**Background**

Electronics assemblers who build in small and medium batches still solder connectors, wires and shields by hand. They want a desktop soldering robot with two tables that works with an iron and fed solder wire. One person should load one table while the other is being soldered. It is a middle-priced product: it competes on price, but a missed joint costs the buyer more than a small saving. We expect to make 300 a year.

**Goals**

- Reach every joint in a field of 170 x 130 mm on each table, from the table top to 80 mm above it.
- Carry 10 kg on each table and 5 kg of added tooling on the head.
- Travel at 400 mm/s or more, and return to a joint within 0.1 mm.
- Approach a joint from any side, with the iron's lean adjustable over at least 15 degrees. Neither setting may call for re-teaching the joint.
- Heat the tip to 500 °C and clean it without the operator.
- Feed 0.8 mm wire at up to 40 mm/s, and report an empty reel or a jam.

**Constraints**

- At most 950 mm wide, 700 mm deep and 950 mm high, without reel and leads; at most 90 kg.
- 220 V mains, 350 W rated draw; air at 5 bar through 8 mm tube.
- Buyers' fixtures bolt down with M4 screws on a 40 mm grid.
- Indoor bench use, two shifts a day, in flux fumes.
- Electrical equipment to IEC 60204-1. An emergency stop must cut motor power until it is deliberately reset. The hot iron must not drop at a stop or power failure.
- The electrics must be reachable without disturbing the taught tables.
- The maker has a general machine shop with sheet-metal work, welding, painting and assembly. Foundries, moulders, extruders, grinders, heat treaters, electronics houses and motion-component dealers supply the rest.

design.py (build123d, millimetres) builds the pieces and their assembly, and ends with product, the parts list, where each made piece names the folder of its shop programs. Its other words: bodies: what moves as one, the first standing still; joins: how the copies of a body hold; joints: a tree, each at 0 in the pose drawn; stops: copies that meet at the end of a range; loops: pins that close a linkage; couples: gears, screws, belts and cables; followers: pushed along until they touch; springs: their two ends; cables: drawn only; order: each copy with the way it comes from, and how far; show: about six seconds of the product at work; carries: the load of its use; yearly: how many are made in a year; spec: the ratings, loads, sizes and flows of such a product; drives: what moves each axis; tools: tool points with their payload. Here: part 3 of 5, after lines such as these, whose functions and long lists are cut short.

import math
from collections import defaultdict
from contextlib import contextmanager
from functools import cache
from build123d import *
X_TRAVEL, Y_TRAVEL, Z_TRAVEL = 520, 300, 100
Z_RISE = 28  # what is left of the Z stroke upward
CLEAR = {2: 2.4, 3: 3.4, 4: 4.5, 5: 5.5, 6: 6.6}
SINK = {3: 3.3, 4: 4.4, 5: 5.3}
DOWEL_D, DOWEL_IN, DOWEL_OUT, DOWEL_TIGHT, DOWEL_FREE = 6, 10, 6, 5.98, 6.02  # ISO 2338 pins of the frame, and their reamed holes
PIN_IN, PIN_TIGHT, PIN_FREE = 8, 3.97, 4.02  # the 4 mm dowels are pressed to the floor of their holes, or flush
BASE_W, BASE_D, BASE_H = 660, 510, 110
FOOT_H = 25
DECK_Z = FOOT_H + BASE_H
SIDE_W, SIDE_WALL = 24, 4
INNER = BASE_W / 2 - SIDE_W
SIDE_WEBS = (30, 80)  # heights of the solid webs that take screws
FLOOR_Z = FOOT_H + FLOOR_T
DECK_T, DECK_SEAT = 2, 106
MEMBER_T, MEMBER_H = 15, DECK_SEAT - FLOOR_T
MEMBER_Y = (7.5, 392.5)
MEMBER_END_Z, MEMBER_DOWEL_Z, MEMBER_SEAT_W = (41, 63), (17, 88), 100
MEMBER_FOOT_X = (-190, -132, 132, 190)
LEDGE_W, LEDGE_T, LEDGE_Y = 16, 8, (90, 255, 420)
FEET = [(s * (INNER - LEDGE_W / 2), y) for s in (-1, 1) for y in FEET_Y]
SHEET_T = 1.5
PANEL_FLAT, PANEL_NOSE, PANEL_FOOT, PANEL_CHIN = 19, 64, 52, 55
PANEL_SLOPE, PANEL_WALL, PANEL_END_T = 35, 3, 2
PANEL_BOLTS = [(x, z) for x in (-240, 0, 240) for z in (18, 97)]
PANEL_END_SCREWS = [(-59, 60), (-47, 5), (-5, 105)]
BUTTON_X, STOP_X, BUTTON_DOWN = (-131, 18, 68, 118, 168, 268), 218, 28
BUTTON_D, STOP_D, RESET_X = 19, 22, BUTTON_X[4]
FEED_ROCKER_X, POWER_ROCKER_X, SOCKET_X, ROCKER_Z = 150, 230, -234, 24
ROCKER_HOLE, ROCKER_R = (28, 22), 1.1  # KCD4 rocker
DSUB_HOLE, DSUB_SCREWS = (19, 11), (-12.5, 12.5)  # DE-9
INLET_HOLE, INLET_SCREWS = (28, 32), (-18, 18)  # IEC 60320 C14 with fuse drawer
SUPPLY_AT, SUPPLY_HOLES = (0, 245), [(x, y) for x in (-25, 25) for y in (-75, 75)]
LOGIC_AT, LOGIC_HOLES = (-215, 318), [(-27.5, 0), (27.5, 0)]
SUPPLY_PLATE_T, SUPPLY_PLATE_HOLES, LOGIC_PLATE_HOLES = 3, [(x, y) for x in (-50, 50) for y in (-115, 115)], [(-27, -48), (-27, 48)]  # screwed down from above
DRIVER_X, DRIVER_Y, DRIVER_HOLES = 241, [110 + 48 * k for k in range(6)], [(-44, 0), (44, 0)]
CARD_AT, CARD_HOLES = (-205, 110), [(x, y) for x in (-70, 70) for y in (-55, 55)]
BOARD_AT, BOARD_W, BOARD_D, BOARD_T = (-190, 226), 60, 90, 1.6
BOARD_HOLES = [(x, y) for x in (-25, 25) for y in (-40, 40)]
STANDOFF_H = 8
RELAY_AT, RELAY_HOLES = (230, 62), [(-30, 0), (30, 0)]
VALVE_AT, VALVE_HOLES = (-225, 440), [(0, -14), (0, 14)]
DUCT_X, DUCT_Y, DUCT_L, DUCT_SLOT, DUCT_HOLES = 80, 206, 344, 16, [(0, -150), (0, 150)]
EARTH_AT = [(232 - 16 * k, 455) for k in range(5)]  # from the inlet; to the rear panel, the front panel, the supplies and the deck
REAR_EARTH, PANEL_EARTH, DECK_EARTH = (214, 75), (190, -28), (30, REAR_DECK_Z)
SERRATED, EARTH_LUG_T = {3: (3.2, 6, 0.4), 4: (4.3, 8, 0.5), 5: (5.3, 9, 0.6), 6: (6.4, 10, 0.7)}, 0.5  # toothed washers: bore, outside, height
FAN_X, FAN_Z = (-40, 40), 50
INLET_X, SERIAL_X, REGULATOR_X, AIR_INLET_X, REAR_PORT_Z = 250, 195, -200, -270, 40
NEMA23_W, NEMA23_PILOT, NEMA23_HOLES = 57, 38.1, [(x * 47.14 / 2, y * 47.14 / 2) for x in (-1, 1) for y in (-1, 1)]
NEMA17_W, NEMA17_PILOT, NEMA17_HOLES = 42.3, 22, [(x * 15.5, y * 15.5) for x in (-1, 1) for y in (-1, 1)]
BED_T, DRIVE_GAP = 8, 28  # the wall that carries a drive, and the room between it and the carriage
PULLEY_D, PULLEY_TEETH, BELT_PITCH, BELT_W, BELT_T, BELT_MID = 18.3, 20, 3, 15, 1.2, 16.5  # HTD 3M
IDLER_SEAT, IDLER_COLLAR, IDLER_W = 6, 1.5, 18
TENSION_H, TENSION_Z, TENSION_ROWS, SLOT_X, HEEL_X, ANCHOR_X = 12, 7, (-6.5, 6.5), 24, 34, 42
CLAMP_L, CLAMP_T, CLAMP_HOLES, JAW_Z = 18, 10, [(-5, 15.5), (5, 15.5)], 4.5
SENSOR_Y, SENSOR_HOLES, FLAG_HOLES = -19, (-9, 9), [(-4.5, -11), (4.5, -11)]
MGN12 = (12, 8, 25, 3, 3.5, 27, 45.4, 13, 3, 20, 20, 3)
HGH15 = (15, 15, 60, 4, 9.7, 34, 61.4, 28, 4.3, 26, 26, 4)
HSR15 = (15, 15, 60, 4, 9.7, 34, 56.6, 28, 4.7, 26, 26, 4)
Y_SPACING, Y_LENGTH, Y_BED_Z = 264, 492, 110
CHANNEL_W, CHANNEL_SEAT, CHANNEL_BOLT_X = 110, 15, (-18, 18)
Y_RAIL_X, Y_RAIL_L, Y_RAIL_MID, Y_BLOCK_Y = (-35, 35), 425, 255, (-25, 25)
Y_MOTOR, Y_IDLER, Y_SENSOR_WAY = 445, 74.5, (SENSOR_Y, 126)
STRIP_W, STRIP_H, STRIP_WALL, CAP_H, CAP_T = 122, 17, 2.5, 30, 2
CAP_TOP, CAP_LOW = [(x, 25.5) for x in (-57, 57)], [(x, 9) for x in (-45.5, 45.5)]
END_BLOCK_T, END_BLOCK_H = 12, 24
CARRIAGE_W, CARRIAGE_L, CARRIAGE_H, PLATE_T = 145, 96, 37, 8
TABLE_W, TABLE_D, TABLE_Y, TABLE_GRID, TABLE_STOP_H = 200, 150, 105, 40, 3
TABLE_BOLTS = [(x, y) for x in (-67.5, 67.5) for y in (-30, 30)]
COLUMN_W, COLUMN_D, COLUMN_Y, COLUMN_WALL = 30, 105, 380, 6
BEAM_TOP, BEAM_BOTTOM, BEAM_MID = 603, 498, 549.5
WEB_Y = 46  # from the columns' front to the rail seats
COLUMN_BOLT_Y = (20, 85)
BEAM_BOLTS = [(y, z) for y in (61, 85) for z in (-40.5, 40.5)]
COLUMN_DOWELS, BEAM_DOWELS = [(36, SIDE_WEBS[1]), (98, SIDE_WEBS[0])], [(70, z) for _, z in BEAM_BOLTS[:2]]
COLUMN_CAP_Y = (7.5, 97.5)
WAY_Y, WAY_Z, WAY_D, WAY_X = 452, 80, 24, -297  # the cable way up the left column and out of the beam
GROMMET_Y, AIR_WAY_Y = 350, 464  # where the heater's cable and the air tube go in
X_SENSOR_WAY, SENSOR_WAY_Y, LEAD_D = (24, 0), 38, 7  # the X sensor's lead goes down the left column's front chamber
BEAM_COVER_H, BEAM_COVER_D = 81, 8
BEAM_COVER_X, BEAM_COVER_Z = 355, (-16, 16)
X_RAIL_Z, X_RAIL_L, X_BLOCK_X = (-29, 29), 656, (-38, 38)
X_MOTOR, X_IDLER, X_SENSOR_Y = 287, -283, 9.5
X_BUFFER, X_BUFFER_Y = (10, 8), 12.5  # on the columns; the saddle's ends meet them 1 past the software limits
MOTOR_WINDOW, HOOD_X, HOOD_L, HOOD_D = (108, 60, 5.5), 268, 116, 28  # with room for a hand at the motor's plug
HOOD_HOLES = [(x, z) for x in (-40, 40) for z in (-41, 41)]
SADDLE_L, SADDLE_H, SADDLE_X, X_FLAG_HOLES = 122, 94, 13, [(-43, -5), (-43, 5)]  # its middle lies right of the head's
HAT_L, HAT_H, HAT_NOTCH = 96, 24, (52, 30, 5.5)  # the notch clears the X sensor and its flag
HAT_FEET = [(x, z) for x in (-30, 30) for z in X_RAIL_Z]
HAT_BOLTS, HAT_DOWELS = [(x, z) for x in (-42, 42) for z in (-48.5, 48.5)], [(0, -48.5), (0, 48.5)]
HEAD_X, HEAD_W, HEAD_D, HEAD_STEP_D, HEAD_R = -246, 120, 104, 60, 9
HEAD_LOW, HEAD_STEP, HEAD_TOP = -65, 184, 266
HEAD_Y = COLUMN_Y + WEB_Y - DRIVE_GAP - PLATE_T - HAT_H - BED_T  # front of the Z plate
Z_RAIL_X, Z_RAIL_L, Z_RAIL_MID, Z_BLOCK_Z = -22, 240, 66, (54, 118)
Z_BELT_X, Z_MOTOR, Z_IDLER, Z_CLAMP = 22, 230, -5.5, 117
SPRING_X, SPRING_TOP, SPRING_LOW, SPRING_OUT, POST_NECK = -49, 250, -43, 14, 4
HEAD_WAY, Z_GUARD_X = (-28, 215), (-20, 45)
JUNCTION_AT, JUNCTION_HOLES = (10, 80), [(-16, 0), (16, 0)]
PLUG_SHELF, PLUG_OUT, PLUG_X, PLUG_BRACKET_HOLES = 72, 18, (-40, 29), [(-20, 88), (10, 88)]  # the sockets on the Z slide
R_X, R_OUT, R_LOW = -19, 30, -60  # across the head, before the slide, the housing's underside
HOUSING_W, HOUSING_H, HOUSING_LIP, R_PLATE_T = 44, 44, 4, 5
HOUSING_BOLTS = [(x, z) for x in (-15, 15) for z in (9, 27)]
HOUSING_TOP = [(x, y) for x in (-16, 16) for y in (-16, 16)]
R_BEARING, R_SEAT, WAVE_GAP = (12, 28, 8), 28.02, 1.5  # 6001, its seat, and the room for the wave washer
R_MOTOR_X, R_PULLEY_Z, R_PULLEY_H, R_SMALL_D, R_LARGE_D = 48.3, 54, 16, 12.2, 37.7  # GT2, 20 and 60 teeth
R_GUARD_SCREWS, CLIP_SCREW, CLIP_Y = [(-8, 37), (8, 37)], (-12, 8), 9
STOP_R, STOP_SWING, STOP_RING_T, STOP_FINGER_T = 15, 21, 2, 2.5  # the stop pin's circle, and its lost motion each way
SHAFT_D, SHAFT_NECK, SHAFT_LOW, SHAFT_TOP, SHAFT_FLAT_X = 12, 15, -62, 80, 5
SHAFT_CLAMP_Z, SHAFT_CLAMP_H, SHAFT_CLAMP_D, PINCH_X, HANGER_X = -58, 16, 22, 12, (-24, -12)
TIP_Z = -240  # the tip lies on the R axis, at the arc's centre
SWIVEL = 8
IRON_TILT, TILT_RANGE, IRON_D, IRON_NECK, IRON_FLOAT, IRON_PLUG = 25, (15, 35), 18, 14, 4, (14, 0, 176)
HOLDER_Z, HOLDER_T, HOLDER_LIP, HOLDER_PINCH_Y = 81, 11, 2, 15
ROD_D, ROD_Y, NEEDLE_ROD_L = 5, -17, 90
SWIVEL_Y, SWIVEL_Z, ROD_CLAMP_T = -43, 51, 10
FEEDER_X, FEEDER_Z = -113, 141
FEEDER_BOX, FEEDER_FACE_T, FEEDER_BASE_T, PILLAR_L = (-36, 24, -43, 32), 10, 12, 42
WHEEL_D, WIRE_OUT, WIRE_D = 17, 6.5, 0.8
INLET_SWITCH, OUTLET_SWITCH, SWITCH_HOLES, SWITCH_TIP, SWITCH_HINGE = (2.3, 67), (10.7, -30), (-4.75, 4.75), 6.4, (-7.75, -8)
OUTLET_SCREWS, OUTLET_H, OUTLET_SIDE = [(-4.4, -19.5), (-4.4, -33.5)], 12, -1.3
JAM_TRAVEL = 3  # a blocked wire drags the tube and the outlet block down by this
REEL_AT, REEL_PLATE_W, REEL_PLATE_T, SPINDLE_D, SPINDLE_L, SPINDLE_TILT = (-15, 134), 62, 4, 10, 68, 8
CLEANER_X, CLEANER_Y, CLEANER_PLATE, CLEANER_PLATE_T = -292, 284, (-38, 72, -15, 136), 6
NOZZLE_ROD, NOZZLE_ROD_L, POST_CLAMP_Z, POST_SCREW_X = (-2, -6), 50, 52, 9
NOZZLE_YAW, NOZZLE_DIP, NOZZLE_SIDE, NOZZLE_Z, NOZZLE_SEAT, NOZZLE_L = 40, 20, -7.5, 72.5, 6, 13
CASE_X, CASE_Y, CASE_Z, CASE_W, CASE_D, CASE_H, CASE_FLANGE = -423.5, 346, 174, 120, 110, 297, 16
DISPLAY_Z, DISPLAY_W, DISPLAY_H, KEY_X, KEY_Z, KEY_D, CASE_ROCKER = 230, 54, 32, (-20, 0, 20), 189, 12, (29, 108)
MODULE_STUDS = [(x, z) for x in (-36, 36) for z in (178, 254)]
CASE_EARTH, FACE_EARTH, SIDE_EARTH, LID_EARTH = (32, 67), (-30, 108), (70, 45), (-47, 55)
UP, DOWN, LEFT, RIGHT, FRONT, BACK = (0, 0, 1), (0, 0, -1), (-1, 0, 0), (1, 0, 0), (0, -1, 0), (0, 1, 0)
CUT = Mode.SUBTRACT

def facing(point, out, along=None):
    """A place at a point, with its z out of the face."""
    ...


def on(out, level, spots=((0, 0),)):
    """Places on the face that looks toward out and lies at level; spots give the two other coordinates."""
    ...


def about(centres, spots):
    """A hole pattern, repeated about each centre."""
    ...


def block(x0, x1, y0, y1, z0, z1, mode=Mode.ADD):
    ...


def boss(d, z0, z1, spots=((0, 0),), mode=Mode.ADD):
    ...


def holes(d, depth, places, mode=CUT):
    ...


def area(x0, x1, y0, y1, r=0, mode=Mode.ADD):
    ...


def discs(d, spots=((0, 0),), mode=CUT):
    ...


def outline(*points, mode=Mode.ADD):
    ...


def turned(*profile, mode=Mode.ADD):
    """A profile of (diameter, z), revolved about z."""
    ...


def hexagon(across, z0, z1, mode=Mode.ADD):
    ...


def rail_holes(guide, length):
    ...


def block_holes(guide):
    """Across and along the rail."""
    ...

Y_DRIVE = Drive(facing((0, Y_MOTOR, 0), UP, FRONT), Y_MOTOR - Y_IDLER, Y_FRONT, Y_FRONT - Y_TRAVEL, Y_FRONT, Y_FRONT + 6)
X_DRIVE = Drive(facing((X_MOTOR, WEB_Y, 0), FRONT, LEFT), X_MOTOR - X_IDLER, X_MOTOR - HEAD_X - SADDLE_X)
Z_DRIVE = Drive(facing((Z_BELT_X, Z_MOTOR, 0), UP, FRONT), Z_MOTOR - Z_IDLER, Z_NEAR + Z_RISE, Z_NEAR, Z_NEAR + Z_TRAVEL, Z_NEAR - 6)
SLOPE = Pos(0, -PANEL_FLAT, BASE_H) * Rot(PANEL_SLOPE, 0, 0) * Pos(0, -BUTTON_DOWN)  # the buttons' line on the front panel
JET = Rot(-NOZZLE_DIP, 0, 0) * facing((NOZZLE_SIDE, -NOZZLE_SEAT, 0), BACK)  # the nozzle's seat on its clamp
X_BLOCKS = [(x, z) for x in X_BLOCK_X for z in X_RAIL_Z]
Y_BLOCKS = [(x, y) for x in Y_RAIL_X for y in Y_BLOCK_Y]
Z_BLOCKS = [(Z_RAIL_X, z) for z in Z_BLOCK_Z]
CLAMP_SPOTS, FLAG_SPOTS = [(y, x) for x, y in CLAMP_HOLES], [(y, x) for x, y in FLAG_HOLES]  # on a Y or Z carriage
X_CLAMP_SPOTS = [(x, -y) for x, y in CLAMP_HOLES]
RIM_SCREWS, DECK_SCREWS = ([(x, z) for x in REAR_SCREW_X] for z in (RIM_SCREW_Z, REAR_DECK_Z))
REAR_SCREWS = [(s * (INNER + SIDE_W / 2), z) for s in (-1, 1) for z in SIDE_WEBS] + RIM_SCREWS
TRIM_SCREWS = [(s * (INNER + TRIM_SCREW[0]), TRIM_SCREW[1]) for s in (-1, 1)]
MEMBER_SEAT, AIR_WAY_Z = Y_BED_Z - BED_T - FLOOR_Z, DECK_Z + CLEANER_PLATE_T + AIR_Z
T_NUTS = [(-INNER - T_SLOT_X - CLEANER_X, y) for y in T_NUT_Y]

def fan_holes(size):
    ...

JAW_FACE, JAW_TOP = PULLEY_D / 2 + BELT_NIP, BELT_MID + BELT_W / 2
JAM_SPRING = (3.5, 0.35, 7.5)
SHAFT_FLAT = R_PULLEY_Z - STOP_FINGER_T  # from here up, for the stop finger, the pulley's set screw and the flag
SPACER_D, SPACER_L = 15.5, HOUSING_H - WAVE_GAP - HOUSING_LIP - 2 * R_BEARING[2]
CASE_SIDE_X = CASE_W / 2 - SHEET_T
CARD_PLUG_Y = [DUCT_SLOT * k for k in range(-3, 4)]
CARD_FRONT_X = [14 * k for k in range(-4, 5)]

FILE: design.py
@cache
def make_card_parts():
    with BuildPart() as parts:
        block(-63, 63, -53, 53, 0, 0.5)  # the small parts
        block(-22, 2, -4, 20, 0, 2.5)
        block(12, 30, 0, 18, 0, 2.5)
        boss(10, 0, 13, [(-45, 36), (-32, 36)])
        for y in CARD_PLUG_Y:
            block(54, 63, y - 5, y + 5, 0, 12)
        for x in CARD_FRONT_X[:-1]:
            block(x - 5, x + 5, -53, -45, 0, 12)
    return parts.part


@cache
def make_relay():
    with BuildPart() as relay:
        block(-34, 34, -12, 12, 0, 3)
        block(-25, 25, -17, 17, 0, 36)
        with Locations((0, 0, 40)), GridLocations(16, 18, 3, 2):  # insulated tabs
            Box(8, 4, 8)
        holes(CLEAR[4], 3, on(DOWN, 0, RELAY_HOLES))
    return relay.part


@cache
def make_duct():
    with BuildPart() as duct:
        with BuildSketch(Plane.XZ):
            area(-15, 15, 0, 58)
            area(-13.5, 13.5, 1.5, 58, mode=CUT)
        extrude(amount=DUCT_L / 2, both=True)
        with Locations((0, 0, 38)), GridLocations(0, DUCT_SLOT, 1, 21):
            Box(40, 9, 60, mode=CUT)
        holes(CLEAR[4], 1.5, on(DOWN, 0, DUCT_HOLES))
    return duct.part


@cache
def make_fan(size):
    with BuildPart() as fan:
        with BuildSketch():
            RectangleRounded(size, size, 4)
            discs(size - 3)
            discs(CLEAR[4], fan_holes(size))
        extrude(amount=-15)
        boss(0.42 * size, -15, -1)
        with Locations((0, 0, -14)), PolarLocations(0, 2, 45, 180):
            Box(size, 3, 2)
        with Locations((0, 0, -7)), PolarLocations(0.31 * size, 7):
            Box(0.28 * size, 14, 1, rotation=(35, 0, 0))
    return fan.part


@cache
def make_mains_inlet():
    w, h = INLET_HOLE
    with BuildPart() as inlet:
        with BuildSketch():
            RectangleRounded(44, h + 4, 5)
            discs(CLEAR[3], [(x, 0) for x in INLET_SCREWS])
        extrude(amount=3)
        block(0.3 - w / 2, w / 2 - 0.3, 0.3 - h / 2, h / 2 - 0.3, -40, 0)
        with BuildSketch(Plane.XY.offset(3)):
            outline((-12, -4), (12, -4), (12, 7), (7, 12), (-7, 12), (-12, 7))
        extrude(amount=-16, mode=CUT)
        with Locations((-7, 2, -7), (7, 2, -7), (0, 6, -7)):
            Box(2, 4, 13)
        block(-11, 11, -14, -7, 3, 4)  # fuse drawer
    return inlet.part


@cache
def make_button():
    with BuildPart() as button:
        turned((0, -30), (14, -30), (14, -22), (BUTTON_D, -22), (BUTTON_D, 0), (22, 0), (22, 0.8), (19, 2), (16, 2), (16, 1), (14, 1), (14, 2), (0, 2.2))
    return button.part


@cache
def make_stop_body():
    with BuildPart() as body:
        turned((0, -40), (20, -40), (20, -16), (STOP_D, -16), (STOP_D, 0), (39, 0), (39, 1), (28, 1), (26, 10), (0, 10))
    return body.part


@cache
def make_stop_head():
    with BuildPart() as head:
        turned((0, 0), (18, 0), (18, 6), (30, 8), (30, 17), (0, 19))
        fillet(head.edges().filter_by(GeomType.CIRCLE).sort_by(Axis.Z)[-1], 3)
    return head.part


@cache
def make_rocker_frame(panel):
    w, h = ROCKER_HOLE
    with BuildPart() as frame:
        with BuildSketch():
            RectangleRounded(w + 4, h + 3, 1)
        extrude(amount=2)
        with BuildSketch():
            RectangleRounded(w - 0.4, h - 0.4, 0.6)
        extrude(amount=-20)
        for s in (-1, 1):  # spring catches
            block(s * (w / 2 - 2), s * (w / 2 - 1), -h, h, -16, 0, CUT)
            block(s * (w / 2 - 1), s * (w / 2 + 0.5), -4, 4, -panel - 1.5, -panel - 0.05)
        with Locations((0, 0, -24)), GridLocations(11, 11, 2, 2):
            Box(3, 7, 8)
    return frame.part


@cache
def make_rocker():
    with BuildPart() as rocker:
        with BuildSketch(Plane.XZ):
            outline((-11.5, 0), (11.5, 0), (11.5, 1.5), (0, 2.5), (-10, 7))
        extrude(amount=8.5, both=True)
    return rocker.part


def d_shell(grow, z0, z1, mode=Mode.ADD):
    """The keyed outline of a DE-9 connector."""
    with BuildSketch(Plane.XY.offset(z0)) as shell:
        outline((-8.4 - grow, 4 + grow), (8.4 + grow, 4 + grow), (7 + grow, -4 - grow), (-7 - grow, -4 - grow))
        fillet(shell.vertices(), 2 + grow)
    extrude(shell.sketch, z1 - z0, dir=UP, mode=mode)


@cache
def make_d_socket():
    ears = [(x, 0) for x in DSUB_SCREWS]
    with BuildPart() as socket:
        block(-15.5, 15.5, -6.3, 6.3, -1, 0)
        boss(5.5, -6, 0, ears)
        d_shell(0, -10, 7.5)
        holes(3, 6, on(UP, 0, ears))
    return socket.part


@cache
def make_pendant_plug():
    ears = [(x, 0) for x in DSUB_SCREWS]
    with BuildPart() as plug:
        with BuildSketch(Plane.XZ):
            outline((-17, 0), (17, 0), (17, 12), (10, 20), (8, 31), (-8, 31), (-10, 20), (-17, 12))
        extrude(amount=7.5, both=True)
        fillet(plug.edges().filter_by(Axis.Y, reverse=True).filter_by_position(Axis.Z, 1, 40), 2)
        turned((0, 30), *[p for k in range(4) for p in ((12 - k, 31 + 4 * k), (12 - k, 34 + 4 * k), (8, 34 + 4 * k), (8, 35 + 4 * k))], (0, 47))
        boss(5, 5, 28, ears)  # thumb screws
        boss(7, 26, 44, ears)
        holes(3.5, 5, on(UP, 44, ears))
        boss(3, -4, 0, ears)
        d_shell(0.6, -4.5, 0)
        d_shell(0.1, -4.5, 0, CUT)
    return plug.part

@cache
def make_home_sensor():
    with BuildPart() as sensor:
        block(-13, 13, -6.8, 6.8, 0, 3)
        block(-3.5, 3.5, -6.8, 6.8, 3, 15)
        block(-4, 4, -2.5, 2.5, 5, 15, CUT)
        holes(CLEAR[3], 3, on(DOWN, 0, [(x, 0) for x in SENSOR_HOLES]))
    return sensor.part


@cache
def make_junction():
    with BuildPart() as junction:
        block(-20, 20, -9, 9, 0, 3)
        block(-12, 12, -9, 9, 3, 14)
        holes(CLEAR[3], 3, on(DOWN, 0, JUNCTION_HOLES))
    return junction.part


@cache
def make_switch_lever(reach):
    """Of the SS-5GL13, which switches with this tip 10.7 from its holes; the tip is drawn at reach."""
    with BuildPart() as lever:
        with BuildSketch(Plane.XY.offset(1.4)):
            outline((-7.9, -8), (1 - reach, SWITCH_TIP), (1.3 - reach, SWITCH_TIP), (-7.6, -8))
            discs(0.8, [SWITCH_HINGE], Mode.ADD)
            discs(2.2, [(1.1 - reach, SWITCH_TIP)], Mode.ADD)
        extrude(amount=3.6)
    return lever.part


@cache
def make_microswitch():
    with BuildPart() as switch:
        block(-7.3, 2.9, -9.9, 9.9, 0, 6.4)
        with Locations((4.5, -8, 3.2), (4.5, 8, 3.2)):
            Box(4, 2, 2.5)
        holes(CLEAR[2], 6.4, on(DOWN, 0, [(0, y) for y in SWITCH_HOLES]))
    return switch.part


@cache
def make_heater_module():
    with BuildPart() as module:
        block(-41, 41, MODULE_STUDS[0][1] - 6, MODULE_STUDS[1][1] + 6, -BOARD_T, 0)
        block(-25, 5, 215, 250, -18, -BOARD_T)  # switching stage on its sink
        block(-28, 28, 182, 190, -10, -BOARD_T)  # keyed sockets
        holes(3.2, BOARD_T, on(UP, 0, MODULE_STUDS))
    return module.part


@cache
def make_heater_display():
    with BuildPart() as display:
        with BuildSketch():
            Rectangle(DISPLAY_W + 6, DISPLAY_H + 6)
        extrude(amount=STANDOFF_H - 0.2)
    return display.part


@cache
def make_heater_key():
    with BuildPart() as key:
        boss(KEY_D, 0, STANDOFF_H + 4)
        fillet(key.edges().sort_by(Axis.Z)[-1], 1.5)
    return key.part


@cache
def make_iron_socket():
    with BuildPart() as socket:
        turned((0, -12), (12, -12), (12, 0), (15, 0), (15, 9), (11, 9), (9, 18), (0, 18))
    return socket.part


PENDANT_X, PENDANT_Y, PENDANT_H, PENDANT_SEAM = -113.5, -10, 28, 13


def pendant_outline():
    with BuildSketch() as plan:
        half = [(40, 0), (40, 76), (57, 106), (57, 202)]
        outline(*half, (0, 208), *[(-x, y) for x, y in half[::-1]])
        for low, high, r in ((207, 209, 250), (201, 203, 18), (105, 107, 25), (75, 77, 30), (-1, 1, 12)):
            fillet([v for v in plan.vertices() if low < v.Y < high and (r < 100 or abs(v.X) < 1)], r)
    return plan.sketch


def pendant_port(z):
    """Room for the lead's plug, on the seam."""
    block(-9.5, 9.5, 0, 5, z - 5, z + 5, CUT)


@cache
def make_pendant_back():
    plan = pendant_outline()
    with BuildPart() as back:
        extrude(plan, PENDANT_SEAM, dir=UP)
        fillet(back.edges().group_by(Axis.Z)[0], 6)
        pendant_port(PENDANT_SEAM + 3)
    return back.part


@cache
def make_pendant_front():
    plan, top = pendant_outline(), PENDANT_H - PENDANT_SEAM
    with BuildPart() as front:
        extrude(plan, top, dir=UP)
        fillet(front.edges().group_by(Axis.Z)[-1], 6)
        block(-33, 33, 138, 188, top - 2, top, CUT)
        block(-31.5, 31.5, 27, 132, top - 2, top, CUT)
        with Locations((0, 79.5, top - 0.5)):  # the web between the keys
            Box(63, 105, 1)
        extrude(pendant_keys(0.3).moved(Pos(0, 0, top - 1)), 1, dir=UP, mode=CUT)
        pendant_port(3)
        holes(3, 5, on(FRONT, 0, [(x, 3) for x in DSUB_SCREWS]))
    return front.part


def pendant_keys(play):
    with BuildSketch() as keys:
        with Locations((0, 72)), GridLocations(15.5, 12.4, 4, 7):
            RectangleRounded(13 + play, 9.5 + play, 2)
        for x, w in ((-23, 14), (0, 21), (23, 14)):
            with Locations((x, 124)):
                RectangleRounded(w + play, 10 + play, 2)
    return keys.sketch


@cache
def make_pendant_keypad():
    with BuildPart() as keypad:
        block(-31.5, 31.5, 27, 132, -2, -1)
        extrude(pendant_keys(0).moved(Pos(0, 0, -1)), 2.2, dir=UP)
    return keypad.part


@cache
def make_pendant_screen():
    with BuildPart() as screen:
        block(-33, 33, 138, 188, -2, -0.8)
    return screen.part


# ---------------------------------------------------------------- bought: iron, wire and air
@cache
def make_iron():
    shoulder, neck = HOLDER_Z + HOLDER_LIP, IRON_NECK
    with BuildPart() as iron:
        turned((0, 20), (4, 20), (4, 52), (11, 52), (11, 70), (neck, 70), (neck, shoulder), (IRON_D - 1, shoulder), (IRON_D, shoulder + 0.5), (IRON_D, 162), (neck, 164),
               (neck, 170), (12, 170), (12, 181), (10, 182), (0, 182))
        holes(7, IRON_PLUG[0], [facing(IRON_PLUG, RIGHT)], Mode.ADD)  # angled plug
    return iron.part


@cache
def make_iron_sleeve():
    with BuildPart() as nut:
        turned((6.5, 15), (8, 15), (9, 17), (9, 40), (13, 42), (13, 52), (6.5, 52))
    return nut.part


@cache
def make_iron_tip():
    with BuildPart() as tip:
        turned((0, 0), (1.4, 0), (5, 10), (6.5, 12), (6.5, 42), (4, 42), (4, 20), (0, 20))
    return tip.part


NEEDLE_GAP, NEEDLE_L = 7, 82


@cache
def make_needle():
    with BuildPart() as needle:
        turned((1.2, 0), (1.8, 0), (1.8, 18), (4, 21), (4, 34), (ROD_D, 35), (ROD_D, 68), (7.5, 68), (7.5, 78), (5, NEEDLE_L), (1.2, NEEDLE_L))
    return needle.part


@cache
def make_guide_roller():
    with BuildPart() as roller:
        turned((4, 0), (6.5, 0), (6.5, 0.5), (13, 0.5), (13, 2.3), (10.7, 3.5), (13, 4.7), (13, 6.5), (4, 6.5))
    return roller.part


@cache
def make_tube_fitting():
    with BuildPart() as fitting:
        hexagon(10, 0, 8)
        boss(9.5, 8, 13)
        boss(5, -4, 0)
        boss(2, -4, 13, mode=CUT)
        boss(7, 9, 13, mode=CUT)
    return fitting.part


@cache
def make_collet():
    with BuildPart() as collet:
        turned((4.2, -4), (7, -4), (7, 1.5), (11, 1.5), (11, 3), (4.2, 3))
    return collet.part


@cache
def make_air_inlet():
    with BuildPart() as union:
        hexagon(19, 0, 6)
        boss(16, -11, 12)
        boss(6, -11, 0, mode=CUT)
        boss(8, 0, 12, mode=CUT)
    return union.part


@cache
def make_bulkhead(bore):
    with BuildPart() as union:
        hexagon(14, 0, 6)
        boss(12, -11, 12)
        boss(bore, -11, 12, mode=CUT)
        boss(7, 8, 12, mode=CUT)
    return union.part


@cache
def make_throttle():
    with BuildPart() as elbow:
        turned((0, -4), (5, -4), (5, 0), (8, 0), (8, 2), (11, 2), (11, 14), (4, 14), (4, 17), (7, 17), (7, 21), (0, 21))
        holes(10, 18, on(RIGHT, 18, [(0, 8)]), Mode.ADD)
        holes(2.5, 18, on(RIGHT, 18, [(0, 8)]))
        holes(7, 4, on(RIGHT, 18, [(0, 8)]))
        boss(2.6, -4, 10, mode=CUT)
    return elbow.part


@cache
def make_regulator():
    with BuildPart() as regulator:
        block(-18, 18, -18, 18, -42, 0)
        turned((0, 0), (STOP_D, 0), (STOP_D, 8), (20, 8), (19, 22), (0, 22))
        holes(14, 60, on(RIGHT, 30, [(0, -30)]), Mode.ADD)
        holes(4, 60, on(RIGHT, 30, [(0, -30)]))
        holes(6, 15, on(LEFT, -30, [(0, -30)]))
    return regulator.part


@cache
def make_air_valve():
    with BuildPart() as valve:
        block(-10, 10, -18, 18, 0, 3)
        block(-15, 15, -10, 10, 0, 20)
        block(-11, 11, -10, 10, 20, 46)  # coil
        holes(11, 52, on(RIGHT, 26, [(0, 10)]), Mode.ADD)
        holes(4, 52, on(RIGHT, 26, [(0, 10)]))
        holes(CLEAR[3], 3, on(DOWN, 0, VALVE_HOLES))
    return valve.part


# ---------------------------------------------------------------- putting it together
# Set screws, the R nut and all screws on moving links go in with medium thread locker.
places = defaultdict(list)  # piece: where its copies stand
bodies = {"frame": []}
joins, joints, couples, drives, stops, springs, followers = ([] for _ in range(7))
benches = [[]]  # the order of assembly, and of the groups that are being built aside


def where(place, point=(0, 0, 0)):
    return [round(v, 4) for v in (place * Pos(*point)).position]


def way(place, direction=UP):
    return [round(v, 6) for v in (place * Pos(*direction)).position - place.position]


def copy(piece, place, body="frame"):
    places[piece].append(place)
    name = f"{piece}-{len(places[piece])}"
    bodies.setdefault(body, []).append(name)
    return name


def step(names, come, travel=60):
    benches[-1].append({"put": names, "from": list(come), "travel": travel} if benches[-1] else {"put": names})
    return names


def fit(piece, place, body="frame", come=None, travel=60):
    """One copy; it comes along its own z unless told otherwise."""
    return step([copy(piece, place, body)], come or way(place), travel)[0]


def fit_all(piece, frame, spots, body="frame", come=None, travel=40):
    return step([copy(piece, frame * spot, body) for spot in spots], come or way(frame * spots[0]), travel)


def screws(kind, m, length, frame, spots, body="frame"):
    return fit_all(f"{kind} screw M{m}x{length}", frame, spots, body, travel=length + 4)


def bonding_screws(m, length, frame, spots):
    """Cap screws of the frame; a toothed washer under the first cuts through the anodising and carries the earth across."""
    fit_all(f"Serrated washer M{m}", frame, spots[:1], travel=30)
    screws("Cap", m, length, frame, [spots[0] * Pos(0, 0, SERRATED[m][2]), *spots[1:]])


def dowels(frame, spots, host):
    """Pressed to the floor of their holes."""
    joins.extend([pin, host, "press"] for pin in fit_all("Frame dowel", frame, [spot * Pos(0, 0, -DOWEL_IN) for spot in spots], travel=15))


def lay(piece, place, body="frame", how="threaded"):
    benches[-1].append({"put": [copy(piece, place, body)], "in_place": how})
    return benches[-1][-1]["put"][0]


@contextmanager
def aside(name, come, travel=100, beyond=None):
    """A group that is built on the bench and then put in as one; beyond is a second move on its way out."""
    benches.append([])
    yield
    steps = benches.pop()
    first = not benches[-1]
    benches[-1].append({"group": name, "steps": steps})
    way_in = {"path": [[travel * v for v in come], list(beyond)]} if beyond else {"from": list(come), "travel": travel}
    benches[-1].append({"put": ["@" + name], **({} if first else way_in)})


def joint(name, kind, on_body, moves, place, axis=UP, **more):
    joints.append({"name": name, "type": kind, "on": on_body, "moves": moves, "at": where(place), "axis": way(place, axis), **more})


def nuts(m, frame, spots, body="frame"):
    return fit_all(f"Nut M{m}", frame, spots, body, travel=10)


def clinch(m, frame, spots, sheet):
    joins.extend([nut, sheet, "press"] for nut in fit_all(f"Clinch nut M{m}", frame, spots, travel=8))


def grommet(piece, place, wall, body="frame"):
    joins.append([fit(piece, place, body, travel=30), wall, "press"])


def earth_lugs(m, frame, spots):
    """Ring terminals on serrated washers, which lock them and bite into the metal; gives the places of their upper faces."""
    washer = SERRATED[m][2]
    fit_all(f"Serrated washer M{m}", frame, spots, travel=10)
    fit_all("Earth lug", frame, [spot * Pos(0, 0, washer) for spot in spots], travel=10)
    return [spot * Pos(0, 0, washer + EARTH_LUG_T) for spot in spots]


def earth_stud(place, wall, length=8):
    """A screw from outside, with washer, lug and nut on the inner face, where the place lies."""
    screws("Button", 4, length, place, on(DOWN, -wall))
    nuts(4, place, earth_lugs(4, place, on(UP, 0)))


def earth_post(place, sheet):
    """A standoff that is welded to a panel's inner face and masked for coating, with its lug."""
    top = place * Pos(0, 0, STANDOFF_H)
    joins.append([fit("Weld standoff", place, travel=15), sheet, "weld"])
    screws("Button", 3, 6, top, earth_lugs(3, top, on(UP, 0)))


def bearing(size, place, inner_body, outer_body, come):
    return step([copy(f"Bearing {size} inner", place, inner_body), copy(f"Bearing {size} outer", place, outer_body)], way(place, come), 100)


def wheel_on_pin(name, piece, seat, carrier, body):
    """A wheel on two 685 bearings, on a pin that is pressed into its carrier."""
    pin = fit("Idler pin", seat, body)
    joins.append([pin, carrier, "press"])
    low = seat * Pos(0, 0, IDLER_COLLAR)
    with aside(f"{name} wheel", way(seat), 30):
        wheel = fit(piece, low, name)
        for z, come in ((0, DOWN), (IDLER_W - 5, UP)):
            inner, outer = bearing(685, low * Pos(0, 0, z), body, name, come)
            joins.extend([[outer, wheel, "glue"], [inner, pin, "glue"]])  # retaining compound
    screws("Button", 3, 6, low, on(UP, IDLER_W), body)
    joint(name, "hinge", body, name, low)
    return wheel


def home_sensor(place, body):
    fit("Home sensor", place, body, travel=30)
    screws("Cap", 3, 8, place, on(UP, 3, [(x, 0) for x in SENSOR_HOLES]), body)


def belt_drive(axis, drive, frame, fixed, moving, motor, belt, spin, torque, **more):
    """Motor, pulley, idler, tensioner, belt and clamp of one axis; torque is the motor's holding torque in N m."""
    bed, idler, clamp = frame * drive.place, frame * drive.idler, frame * drive.clamp
    flange, rotor = bed * Pos(0, 0, -BED_T) * Rot(0, 0, spin), f"{axis} rotor"
    with aside(f"{axis} motor", way(bed, DOWN)):
        unit = step([copy(f"{motor} stator", flange, fixed), copy(f"{motor} rotor", flange, rotor)], UP)
        hub = flange * Pos(0, 0, BED_T + BELT_MID)
        pulley = fit("Drive pulley", hub, rotor)
        screws("Set", 4, 5, hub, on(RIGHT, 8.5, [(0, -13)]), rotor)
    screws("Cap", 4, 12, flange, on(DOWN, -5, NEMA23_HOLES), fixed)
    with aside(f"{axis} tensioner", way(bed)):
        wheel = wheel_on_pin(f"{axis} idler", "Idler", idler * Pos(0, 0, IDLER_SEAT), fit("Idler block", idler, fixed), fixed)
    fit("Tension anchor", idler * Pos(ANCHOR_X, 0), fixed)
    screws("Cap", 4, 18, idler, on(UP, TENSION_H, [(x, y) for x in (SLOT_X, ANCHOR_X) for y in TENSION_ROWS]), fixed)
    with aside(f"{axis} belt", way(bed)):  # clamped on the bench, then slipped over the pulleys' flanges while the tensioner is slack
        holder = fit("Belt clamp", clamp, moving)
        loop = fit(belt, bed * Pos(0, 0, BELT_MID), fixed)
        fit("Belt jaw", clamp, moving, way(bed, FRONT), 10)
        screws("Cap", 3, 12, clamp, on(FRONT, JAW_FACE - 4, [(x, JAW_Z) for x, _ in CLAMP_HOLES]), moving)
    screws("Cap", 3, 22, idler, on(RIGHT, ANCHOR_X + 4, [(0, TENSION_Z)]), fixed)
    if drive.home:
        fit_all("Buffer", frame, drive.buffers, fixed)
        screws("Cap", 4, 18, frame, [p * Pos(0, 0, TENSION_H) for p in drive.buffers], fixed)
        home_sensor(bed * Pos(drive.home, SENSOR_Y), fixed)
    lead = PULLEY_TEETH * BELT_PITCH
    force = torque * 2000 * math.pi / lead
    joint(rotor, "hinge", fixed, rotor, bed)
    couples.append({"follows": rotor, "drive": axis, "ratio": 360 / lead, "between": [pulley, holder], "belt": loop})
    couples.append({"follows": f"{axis} idler", "drive": rotor, "between": [wheel, pulley], "belt": loop})
    drives.append({"joint": axis, "by": unit, "rated": round(0.7 * force), "peak": int(force), "speed": 500, **more})  # microsteps give 0.7 of the holding torque


def home_flag(place, body):
    fit("Home flag", place, body, way(place, DOWN))
    screws("Button", 3, 8, place, on(DOWN, -1, FLAG_HOLES), body)


def rocker_switch(kind, place, panel):
    frame, _ = step([copy(f"{kind} switch", place), copy(f"{kind} rocker", place * Pos(0, 0, 2))], way(place))
    joins.append([frame, panel, "snap"])


def push_in_fitting(piece, collet, place, mouth, body="frame"):
    joins.append([*step([copy(piece, place, body), copy(collet, place * mouth, body)], way(place)), "press"])  # sold with its collet captive in it


def d_socket(place, wall):
    fit("D socket", place * Pos(0, 0, -wall), come=way(place, DOWN), travel=20)
    fit_all("Jack post", place, on(UP, 0, [(x, 0) for x in DSUB_SCREWS]))


def mains_inlet(place):
    fit("Mains inlet", place)
    screws("Button", 3, 8, place, on(UP, 3, [(x, 0) for x in INLET_SCREWS]))
    nuts(3, place, on(DOWN, -SHEET_T, [(x, 0) for x in INLET_SCREWS]))


def fan(piece, size, place):
    fit(piece, place, come=way(place, DOWN))
    screws("Button", 4, 20, place, on(UP, SHEET_T, fan_holes(size)))
    nuts(4, place, on(DOWN, -15, fan_holes(size)))


def board_on_posts(at, spots, pieces):
    fit_all("Standoff", FLOOR * Pos(*at), on(UP, 0, spots))
    step([copy(piece, FLOOR * Pos(*at, STANDOFF_H + k * BOARD_T)) for k, piece in enumerate(pieces)], UP, 120)
    screws("Button", 3, 6, FLOOR * Pos(*at), on(UP, STANDOFF_H + BOARD_T, spots))


BASE, FLOOR, REAR = Pos(0, 0, FOOT_H), Pos(0, 0, FLOOR_Z), Pos(0, BASE_D, FOOT_H)
BEAM = Pos(0, COLUMN_Y, BEAM_MID)
HEAD = facing((HEAD_X, HEAD_Y, BEAM_MID), FRONT)
SLIDE = HEAD * Pos(0, 0, DRIVE_GAP)
R_UNIT = Pos(*where(SLIDE, (R_X, R_LOW, PLATE_T + R_OUT)))
SHAFT = R_UNIT * Rot(0, 0, 90)  # its flats look to the rear
PIVOT = Pos(HANGER_X[1], 0, SHAFT_CLAMP_Z + SHAFT_CLAMP_H / 2)
HANGER = R_UNIT * PIVOT * Rot(0, SWIVEL, 0) * PIVOT.inverse()
IRON = HANGER * Pos(0, 0, TIP_Z) * Rot(-IRON_TILT, 0, 0)
NEEDLE = IRON * Rot(math.degrees(math.atan2(-SWIVEL_Y, SWIVEL_Z)), 0, 0)
REEL_PLATE = HEAD * Pos(FEEDER_X, FEEDER_Z, -BED_T - REEL_PLATE_T)
FEEDER = REEL_PLATE * Pos(0, 0, REEL_PLATE_T + PILLAR_L + FEEDER_BASE_T + FEEDER_FACE_T)
CLEANER = Pos(CLEANER_X, CLEANER_Y, DECK_Z + CLEANER_PLATE_T)
NOZZLE_CLAMP = CLEANER * Pos(*NOZZLE_ROD, NOZZLE_Z) * Rot(0, 0, -NOZZLE_YAW)
THROTTLE = NOZZLE_CLAMP * JET * facing((0, 0, -9), DOWN) * Rot(0, 0, -105)
SLIDE_SOCKETS = [SLIDE * facing((x, PLUG_SHELF, PLATE_T + PLUG_OUT), FRONT) for x in PLUG_X]
CLIP = R_UNIT * facing((-HOUSING_W / 2, *CLIP_SCREW), LEFT)
CASE = Pos(CASE_X, CASE_Y, CASE_Z)
CASE_POSTS = {"Case right": CASE * facing((CASE_SIDE_X - SHEET_T, *SIDE_EARTH), LEFT), "Case left": CASE * facing((SHEET_T - CASE_SIDE_X, *SIDE_EARTH), RIGHT),
              "Case bottom": CASE * facing((*LID_EARTH, SHEET_T), UP), "Case top": CASE * facing((*LID_EARTH, CASE_H - SHEET_T), DOWN)}
PENDANT = Pos(PENDANT_X, PENDANT_Y, Y_BED_Z + DRIVE_GAP + CARRIAGE_H + PLATE_T)
Y_MODULES = {"y1": Pos(-Y_SPACING / 2, 0, Y_BED_Z), "y2": Pos(Y_SPACING / 2, 0, Y_BED_Z)}


def build_base():
    fit("Floor plate", BASE)
    for y in MEMBER_Y:
        with aside(f"cross member at {y:g}", UP):
            member = fit("Cross member", FLOOR * Pos(0, y))
            dowels(FLOOR, on(UP, MEMBER_SEAT, [(s * Y_SPACING / 2, y) for s in (-1, 1)]), member)
            for out in (LEFT, RIGHT):
                dowels(FLOOR, on(out, out[0] * INNER, [(y, z) for z in MEMBER_DOWEL_Z]), member)
    screws("Cap", 6, 16, BASE, on(DOWN, 0, [(x, y) for x in MEMBER_FOOT_X for y in MEMBER_Y]))  # drawn tight once both sides sit on their dowels
    for piece, out in (("Left side", LEFT), ("Right side", RIGHT)):
        with aside(piece.lower(), out):
            dowels(BASE * Pos(0, COLUMN_Y), on(out, out[0] * BASE_W / 2, COLUMN_DOWELS), fit(piece, BASE * Pos(out[0] * INNER, 0)))
        bonding_screws(6, 16, FLOOR, on(out, out[0] * (INNER + SIDE_WALL), [(y, z) for y in MEMBER_Y for z in MEMBER_END_Z]))
        screws("Cap", 5, 10, BASE, on(DOWN, 0, [(out[0] * (INNER - LEDGE_W / 2), y) for y in LEDGE_Y]))
    fit_all("Foot", Pos(), on(UP, 0, FEET), come=DOWN)
    grommet("Long way grommet", facing((-INNER, WAY_Y, WAY_Z), RIGHT), "Left side-1")
    grommet("Grommet", facing((-BASE_W / 2, GROMMET_Y, WAY_Z), LEFT), "Left side-1")
    grommet("Side grommet", facing((-INNER, COLUMN_Y + SENSOR_WAY_Y, WAY_Z), RIGHT), "Left side-1")
    with aside("front panel", FRONT):
        panel = fit("Front panel", BASE)
        earth_stud(BASE * Pos(*PANEL_EARTH, PANEL_WALL), PANEL_WALL)
        fit_all("Button", BASE * SLOPE, [Pos(x, 0) for x in BUTTON_X])
        fit_all("Button nut", BASE * SLOPE, on(DOWN, -PANEL_WALL, [(x, 0) for x in BUTTON_X]), travel=30)
        stop = BASE * SLOPE * Pos(STOP_X, 0)
        step([copy("Stop switch", stop), copy("Stop head", stop * Pos(0, 0, 10))], way(stop))
        fit_all("Panel nut", stop, on(DOWN, -PANEL_WALL))
        for kind, x in (("Feed", FEED_ROCKER_X), ("Power", POWER_ROCKER_X)):
            rocker_switch(kind, BASE * facing((x, -PANEL_FOOT, ROCKER_Z), FRONT), panel)
        d_socket(BASE * facing((SOCKET_X, -PANEL_FOOT, ROCKER_Z), FRONT), PANEL_WALL)
        for out, x in ((LEFT, -BASE_W / 2 - PANEL_END_T), (RIGHT, BASE_W / 2)):
            fit("Panel end", BASE * facing((x, 0, 0), RIGHT), come=out)
            screws("Button", 3, 8, BASE, on(out, out[0] * (BASE_W / 2 + PANEL_END_T), PANEL_END_SCREWS))
    screws("Cap", 5, 22, BASE, on(BACK, MEMBER_T, PANEL_BOLTS))


def build_electrics():
    motor_seat, logic_seat = FLOOR * Pos(*SUPPLY_AT), FLOOR * Pos(*LOGIC_AT)
    with aside("motor supply on its plate", UP, 120):
        fit("Motor supply plate", motor_seat)
        fit("Motor supply", motor_seat * Pos(0, 0, SUPPLY_PLATE_T))
        screws("Cap", 4, 8, motor_seat, on(DOWN, 0, SUPPLY_HOLES))
    screws("Cap", 4, 8, motor_seat, on(UP, SUPPLY_PLATE_T, SUPPLY_PLATE_HOLES))
    with aside("logic supply on its plate", UP, 120):
        fit("Logic supply plate", logic_seat)
        fit("Logic supply", logic_seat * Pos(0, 0, SUPPLY_PLATE_T) * Rot(0, 0, 90))
        screws("Cap", 3, 8, logic_seat, on(DOWN, 0, LOGIC_HOLES))
    screws("Cap", 4, 8, logic_seat, on(UP, SUPPLY_PLATE_T, LOGIC_PLATE_HOLES))
    for y in DRIVER_Y:
        step([copy("Driver", FLOOR * Pos(DRIVER_X, y)), copy("Driver plugs", FLOOR * Pos(DRIVER_X, y, 58))], UP, 120)
    fit("Motor relay", FLOOR * Pos(*RELAY_AT), travel=120)
    screws("Cap", 4, 8, FLOOR, on(UP, 3, about([(DRIVER_X, y) for y in DRIVER_Y], DRIVER_HOLES) + about([RELAY_AT], RELAY_HOLES)))
    board_on_posts(CARD_AT, CARD_HOLES, ["Motion card", "Motion card parts"])
    joins.append(["Motion card parts-1", "Motion card-1", "solder"])
    board_on_posts(BOARD_AT, BOARD_HOLES, ["Interface board"])
    fit("Air valve", FLOOR * Pos(*VALVE_AT), travel=120)
    screws("Cap", 3, 8, FLOOR * Pos(*VALVE_AT), on(UP, 3, VALVE_HOLES))
    ducts = [(-DUCT_X, DUCT_Y), (DUCT_X, DUCT_Y)]
    fit_all("Wire duct", FLOOR, on(UP, 0, ducts), travel=120)
    screws("Button", 4, 8, FLOOR, on(UP, 1.5, about(ducts, DUCT_HOLES)))
    screws("Button", 4, 8, FLOOR, earth_lugs(4, FLOOR, on(UP, 0, EARTH_AT)))


def build_y_module(axis, frame):
    table = f"{axis} table"
    plate = frame * Pos(0, TABLE_Y, DRIVE_GAP)
    joint(axis, "slide", "frame", table, plate, BACK, range=[0, Y_TRAVEL])
    with aside(f"{axis} module", UP, 120):
        channel = fit("Y channel", frame)
        grommet("Channel grommet", frame * Pos(*Y_SENSOR_WAY), channel)
        fit_all("Y rail", frame, on(UP, CHANNEL_SEAT, [(x, Y_RAIL_MID) for x in Y_RAIL_X]))
        screws("Cap", 3, 10, frame, on(UP, CHANNEL_SEAT + MGN12[4], [(x, Y_RAIL_MID + y) for x in Y_RAIL_X for y in rail_holes(MGN12, Y_RAIL_L)[::2]]))
        belt_drive(axis, Y_DRIVE, frame, "frame", table, "Axis motor", "Y belt", 90 if axis == "y1" else -90, 1.2)
        for y in Y_BLOCK_Y[::-1]:
            fit_all("Y block", frame, on(UP, CHANNEL_SEAT, [(x, TABLE_Y + y) for x in Y_RAIL_X]), table, FRONT, 170)
        with aside(f"{axis} carriage", UP):
            fit("Y carriage", plate, table)
            home_flag(frame * Y_DRIVE.clamp * Pos(0, 0, DRIVE_GAP), table)
        screws("Cap", 3, 8, plate, on(UP, PLATE_T - SINK[3], about(Y_BLOCKS, block_holes(MGN12))), table)
        screws("Cap", 3, 12, plate, on(UP, PLATE_T - SINK[3], CLAMP_SPOTS), table)
    bonding_screws(5, 12, frame, on(UP, -SINK[5], [(x, y) for x in CHANNEL_BOLT_X for y in MEMBER_Y]))
    ends = [(0, END_BLOCK_T / 2), (0, Y_LENGTH - END_BLOCK_T / 2)]
    fit_all("Y end block", frame, on(UP, CHANNEL_SEAT, ends))
    screws("Cap", 4, 30, frame, on(UP, CHANNEL_SEAT + END_BLOCK_H, about(ends, [(x, 0) for x in Y_RAIL_X])))


def close_base():
    for spot in on(UP, -CLEANER_PLATE_T - 3, T_NUTS):
        fit("T nut", CLEANER * spot, come=BACK, travel=220)
    with aside("rear panel", BACK):
        fit("Rear panel", REAR)
        for place in on(BACK, 0, [(x, FAN_Z) for x in FAN_X]):
            fan("Base fan", 60, REAR * place)
        earth_stud(REAR * on(FRONT, 0, [REAR_EARTH])[0], SHEET_T)
        inlet, serial, air, regulator = (REAR * p for p in on(BACK, SHEET_T, [(x, REAR_PORT_Z) for x in (INLET_X, SERIAL_X, AIR_INLET_X, REGULATOR_X)]))
        mains_inlet(inlet)
        d_socket(serial, SHEET_T)
        fit("Air inlet", air)
        fit_all("Air inlet nut", air, on(DOWN, -SHEET_T))
        fit("Regulator", regulator * Pos(0, 0, -SHEET_T), come=FRONT)
        fit("Panel nut", regulator)
    screws("Button", 4, 8, REAR, on(BACK, SHEET_T, REAR_SCREWS))
    with aside("deck", BACK, BASE_D + 20):  # a sliding lid: nothing passes through it, and the rear panel stays wired
        clinch(4, REAR, on(FRONT, -DECK_T, DECK_SCREWS), fit("Deck", BASE * Pos(0, 0, DECK_SEAT)))
        fit("Rear trim", REAR, come=BACK)
        screws("Button", 4, 8, REAR, on(BACK, SHEET_T, DECK_SCREWS))
        fit_all("Serrated washer M4", REAR, on(BACK, SHEET_T, [DECK_EARTH]), travel=10)
        earth_stud(REAR * on(FRONT, -DECK_T, [DECK_EARTH])[0], DECK_T + SHEET_T + SERRATED[4][2], 10)
    screws("Button", 4, 8, REAR, on(BACK, SHEET_T, TRIM_SCREWS))
    for axis, frame in Y_MODULES.items():
        deck = frame * Pos(0, 0, DECK_Z - Y_BED_Z)
        caps = [deck * facing((0, 0, 0), FRONT), deck * facing((0, Y_LENGTH, 0), BACK, LEFT)]
        with aside(f"{axis} cover", UP):
            fit("Cover strip", deck * Pos(0, 0, CAP_H))
            for cap in caps:
                fit("Strip cap", cap)
                screws("Button", 3, 8, cap, on(UP, CAP_T, CAP_TOP))
        for cap in caps:
            screws("Button", 4, 10, cap, on(UP, CAP_T, CAP_LOW))
        top, body = frame * Pos(0, TABLE_Y, DRIVE_GAP + CARRIAGE_H), f"{axis} table"
        fit("Table", top, body)
        screws("Cap", 5, 12, top, on(UP, PLATE_T - SINK[5], TABLE_BOLTS), body)
        row = [(-math.copysign(2 * TABLE_GRID, frame.position.X), TABLE_GRID * (k - 1.5)) for k in range(4)]
        fit_all("Fixture stop", top, on(UP, PLATE_T, row), body)
        screws("Cap", 4, 10, top, on(UP, PLATE_T + TABLE_STOP_H, row), body)


def fit_column(piece, out):
    """It is pushed sideways on to its dowels, which carry it and set it square."""
    x, inward = out[0] * BASE_W / 2, (-out[0], 0, 0)
    with aside(piece.lower(), out):
        post = fit(piece, Pos(x, COLUMN_Y, FOOT_H))
        for spot in on(out, x, [(X_BUFFER_Y, z) for z in X_RAIL_Z]):
            joins.append([fit("X buffer", BEAM * spot, come=inward), post, "glue"])
        if out == LEFT:
            grommet("Way grommet", facing((x, WAY_Y, BEAM_MID), inward), post)
            grommet("Air grommet", facing((x, AIR_WAY_Y, AIR_WAY_Z), inward), post)
            grommet("Channel grommet", BEAM * facing((x, *X_SENSOR_WAY), inward), post)
            home_sensor(BEAM * facing((x, X_SENSOR_Y, 0), RIGHT, UP), "frame")
    bonding_screws(6, 20, BASE, on(out, x + out[0] * COLUMN_WALL, [(COLUMN_Y + y, z) for y in COLUMN_BOLT_Y for z in SIDE_WEBS]))

def build_bridge():
    web, hat = BEAM * facing((0, WEB_Y, 0), FRONT), HEAD * Pos(0, 0, -BED_T - HAT_H)
    saddle, middle, along = hat * Pos(SADDLE_X, 0, -PLATE_T), HEAD_X + SADDLE_X, Rot(0, 0, 90)
    joint("x", "slide", "frame", "head", saddle, RIGHT, range=[-X_TRAVEL / 2 - middle, X_TRAVEL / 2 - middle])
    fit_column("Left column", LEFT)
    with aside("beam", RIGHT):
        beam = fit("Beam", BEAM)
        grommet("Long way grommet", Pos(WAY_X, WAY_Y, BEAM_TOP), beam)
        for out in (LEFT, RIGHT):
            dowels(BEAM, on(out, out[0] * BASE_W / 2, BEAM_DOWELS), beam)
        fit_all("X rail", web, [Pos(0, z) * along for z in X_RAIL_Z])
        screws("Cap", 4, 16, web, on(UP, HSR15[4], [(x, z) for x in rail_holes(HSR15, X_RAIL_L) for z in X_RAIL_Z]))
        for x in X_BLOCK_X[::-1]:
            fit_all("X block", web, [Pos(middle + x, z) * along for z in X_RAIL_Z], "head", LEFT, 170)
        belt_drive("x", X_DRIVE, BEAM, "frame", "head", "X motor", "X belt", 0, 2)
        fit("X saddle", saddle, "head", LEFT, 170)
        screws("Cap", 4, 8, saddle, on(UP, PLATE_T - SINK[4], about(X_BLOCKS, block_holes(HSR15))), "head")
        screws("Cap", 3, 12, saddle, on(UP, PLATE_T - SINK[3], X_CLAMP_SPOTS), "head")
        fit("X flag", saddle * Pos(0, 0, PLATE_T), "head")
        screws("Button", 3, 8, saddle, on(UP, PLATE_T + 1, X_FLAG_HOLES), "head")
        hood = BEAM * Pos(HOOD_X, COLUMN_D)
        fit("Motor hood", hood, come=BACK)
        screws("Button", 3, 6, hood, on(BACK, SHEET_T, HOOD_HOLES))
    fit_column("Right column", RIGHT)
    for out in (LEFT, RIGHT):
        bonding_screws(6, 20, BEAM, on(out, out[0] * (BASE_W / 2 + COLUMN_WALL), BEAM_BOLTS))
        cap = Pos(out[0] * (BASE_W + COLUMN_W) / 2, COLUMN_Y, BEAM_TOP - CAP_T)
        fit("Column cap", cap)
        screws("Button", 4, 8, cap, on(UP, CAP_T, [(0, y) for y in COLUMN_CAP_Y]))
    with aside("head bracket", FRONT):
        bracket = fit("Head bracket", hat, "head")
        joins.extend([pin, bracket, "press"] for pin in fit_all("Dowel", hat, on(UP, HAT_H - PIN_IN, HAT_DOWELS), "head"))
    screws("Cap", 5, 10, hat, on(UP, PLATE_T - SINK[5], HAT_FEET), "head")
    fit("Beam cover", BEAM, come=FRONT)
    screws("Button", 4, 16, BEAM, on(FRONT, -BEAM_COVER_D, [(s * BEAM_COVER_X, z) for s in (-1, 1) for z in BEAM_COVER_Z]))


def build_r_unit():
    """The nut clamps the bearings' inner rings. The wave washer preloads both bearings, and their outer rings set in retaining compound under that load."""
    housing = fit("R housing", R_UNIT, "slide")
    between, plate = R_UNIT * Pos(0, 0, HOUSING_LIP + R_BEARING[2]), R_UNIT * Pos(0, 0, HOUSING_H)
    with aside("R spindle", UP, 130):
        fit("R shaft", SHAFT, "wrist")
        _, lower = bearing(6001, R_UNIT * Pos(0, 0, HOUSING_LIP), "wrist", "slide", UP)
        fit("Inner spacer", between, "wrist", travel=90)
        _, upper = bearing(6001, between * Pos(0, 0, SPACER_L), "wrist", "slide", UP)
    joins.extend([ring, housing, "glue"] for ring in (lower, upper))
    fit("Wave washer", plate * Pos(0, 0, -WAVE_GAP), "slide")
    motor = plate * Pos(R_MOTOR_X, 0) * Rot(0, 0, 90)
    cover = fit("R motor plate", plate, "slide")
    screws("Cap", 4, 12, plate, on(UP, R_PLATE_T, HOUSING_TOP), "slide")
    unit = step([copy("R motor stator", motor, "slide"), copy("R motor rotor", motor, "r rotor")], DOWN)
    screws("Cap", 3, 8, motor, on(UP, R_PLATE_T, NEMA17_HOLES), "slide")
    fit("Pulley spacer", plate * Pos(0, 0, -WAVE_GAP), "wrist")
    with aside("stop ring", UP):
        ring = fit("Stop ring", plate * Pos(0, 0, R_PLATE_T), "stop ring")
        pin = fit("Stop pin", plate * Pos(0, -STOP_R, 1.5), "stop ring")
        joins.append([pin, ring, "press"])
    finger = fit("Stop finger", SHAFT * Pos(0, 0, SHAFT_FLAT), "wrist")
    small, large = motor * Pos(0, 0, R_PULLEY_Z - HOUSING_H), SHAFT * Pos(0, 0, R_PULLEY_Z)
    pulleys = [fit("R motor pulley", small, "r rotor"), fit("R shaft pulley", large, "wrist")]
    screws("Set", 4, 5, small, on(RIGHT, 7, [(0, 12)]), "r rotor")
    screws("Set", 4, 6, large, on(RIGHT, SHAFT_FLAT_X + 6, [(0, 12)]), "wrist")
    belt = lay("R belt", R_UNIT * Pos(0, 0, R_PULLEY_Z + 4.5), "slide")
    fit("R flag", large * Pos(0, 0, R_PULLEY_H), "wrist")
    fit("Thin nut", large * Pos(0, 0, R_PULLEY_H + 1), "wrist")
    fit("Cable clip", CLIP, "slide")
    screws("Button", 3, 8, CLIP, on(UP, 2), "slide")
    fit("R guard", R_UNIT, "slide", FRONT)
    screws("Button", 3, 6, R_UNIT, on(FRONT, -HOUSING_W / 2 - 1, R_GUARD_SCREWS), "slide")
    joint("r", "hinge", "slide", "wrist", R_UNIT, range=[-180, 180])
    joint("r rotor", "hinge", "slide", "r rotor", motor)
    joint("r stop", "hinge", "slide", "stop ring", plate * Pos(0, 0, R_PLATE_T), range=[-STOP_SWING, STOP_SWING])
    followers.append({"joint": "r stop", "between": [pin, finger], "pushed": True})
    stops.extend({"joint": "r stop", "at": end, "between": [pin, cover]} for end in (-STOP_SWING, STOP_SWING))
    couples.append({"follows": "r rotor", "drive": "r", "ratio": 3, "between": pulleys, "belt": belt})
    drives.append({"joint": "r", "by": unit, "rated": 0.94, "peak": 1.35, "speed": 300})


def build_head():
    joint("z", "slide", "head", "slide", SLIDE * Pos(Z_RAIL_X, Z_CLAMP), BACK, range=[Z_RISE - Z_TRAVEL, Z_RISE])  # over the cleaner the card keeps the stroke short
    grommet("Head grommet", HEAD * Pos(*HEAD_WAY), fit("Z plate", HEAD, "head"), "head")
    screws("Cap", 5, 12, HEAD, on(UP, -SINK[5], HAT_BOLTS), "head")
    rail = HEAD * Pos(Z_RAIL_X, Z_RAIL_MID)
    fit("Z rail", rail, "head")
    screws("Cap", 4, 16, rail, on(UP, HGH15[4], [(0, z) for z in rail_holes(HGH15, Z_RAIL_L)]), "head")
    for spot in Z_BLOCKS:
        fit("Z block", HEAD * Pos(*spot), "slide", UP, 240)
    belt_drive("z", Z_DRIVE, HEAD, "head", "slide", "Z motor", "Z belt", 0, 1.2, brake=True)  # the brake holds 157 N; slide and payload weigh 72 N
    fit("Spring post", HEAD * Pos(SPRING_X, SPRING_TOP), "head")
    with aside("Z slide", FRONT):
        build_r_unit()
        with aside("slide plate", BACK):
            fit("Z slide", SLIDE, "slide")
            home_flag(HEAD * Z_DRIVE.clamp * Pos(0, 0, DRIVE_GAP), "slide")
            home_sensor(SLIDE * Pos(R_X, R_LOW + R_PULLEY_Z + R_PULLEY_H + 0.5, PLATE_T), "slide")
            fit_all("Spring post", SLIDE, on(DOWN, 0, [(SPRING_X, SPRING_LOW)]), "slide")
        screws("Cap", 5, 12, SLIDE, on(DOWN, SINK[5], about([(R_X, R_LOW)], HOUSING_BOLTS)), "slide")
    screws("Cap", 4, 8, SLIDE, on(UP, PLATE_T - SINK[4], about(Z_BLOCKS, block_holes(HGH15))), "slide")
    screws("Cap", 3, 12, SLIDE, on(UP, PLATE_T - SINK[3], about([(Z_BELT_X, Z_CLAMP)], CLAMP_SPOTS)), "slide")
    with aside("plug bracket", FRONT):
        fit("Plug bracket", SLIDE * Pos(0, 0, PLATE_T), "slide")
        for piece, socket in zip(("Iron socket", "R socket"), SLIDE_SOCKETS):
            fit(piece, socket, "slide")
            fit_all("Thin nut", socket, on(DOWN, -SHEET_T), "slide")
    screws("Button", 3, 8, SLIDE, on(UP, PLATE_T + SHEET_T, PLUG_BRACKET_HOLES), "slide")
    low, high = (where(HEAD, (SPRING_X, z, SPRING_OUT)) for z in (SPRING_LOW + POST_NECK / 2, SPRING_TOP - POST_NECK / 2))
    springs.append({"copy": fit("Balance spring", Pos(*low), "head", LEFT), "from": ["slide", low], "to": ["head", high]})
    guard = HEAD * facing((0, HEAD_LOW + 2, 0), FRONT)
    fit("Z guard", guard, "head")
    screws("Button", 3, 8, guard, on(UP, SHEET_T, [(x, -BED_T / 2) for x in Z_GUARD_X]), "head")
    junction = HEAD * facing((*JUNCTION_AT, -BED_T), DOWN)
    fit("Sensor junction", junction, "head", travel=20)
    screws("Cap", 3, 8, junction, on(UP, 3, JUNCTION_HOLES), "head")


def microswitch(kind, place, lever_body):
    _, lever = step([copy(f"{kind} microswitch", place, "head"), copy(f"{kind} switch lever", place, lever_body)], way(place))
    screws("Cap", 2, 10, place, on(UP, 6.4, [(0, y) for y in SWITCH_HOLES]), "head")
    return lever


def build_outlet():
    """The jam sensor: the spring holds the block up with 2.1 N against the wire's drag of 1 N; at about 4.7 N the ramp trips the switch."""
    outlet, (x, y) = "outlet", OUTLET_SCREWS[1]
    seat, switch_place = FEEDER * facing((x, y + 2, 1.9), BACK), FEEDER * Pos(*OUTLET_SWITCH)
    with aside("wire outlet", FRONT):
        slider = fit("Outlet block", FEEDER, outlet)
        push_in_fitting("Wire fitting", "Wire collet", FEEDER * facing((-WHEEL_D / 2, FEEDER_BOX[2], WIRE_OUT), FRONT), Pos(0, 0, 13), outlet)
        springs.append({"copy": fit("Jam spring", seat, "head", BACK), "from": ["head", where(seat)], "to": [outlet, where(seat, (0, 0, JAM_SPRING[2]))]})
    post, _ = fit_all("Shoulder screw", FEEDER, on(UP, 0, OUTLET_SCREWS), "head")
    lever = microswitch("Outlet", switch_place, "jam lever")
    joint("jam", "slide", "head", outlet, seat, DOWN, range=[0, JAM_TRAVEL])
    stops.extend({"joint": "jam", "at": end, "between": [slider, post]} for end in (0, JAM_TRAVEL))
    joint("jam lever", "hinge", "head", "jam lever", switch_place * Pos(*SWITCH_HINGE), DOWN, range=[0, 9])
    followers.append({"joint": "jam lever", "between": [lever, slider], "toward": -1})
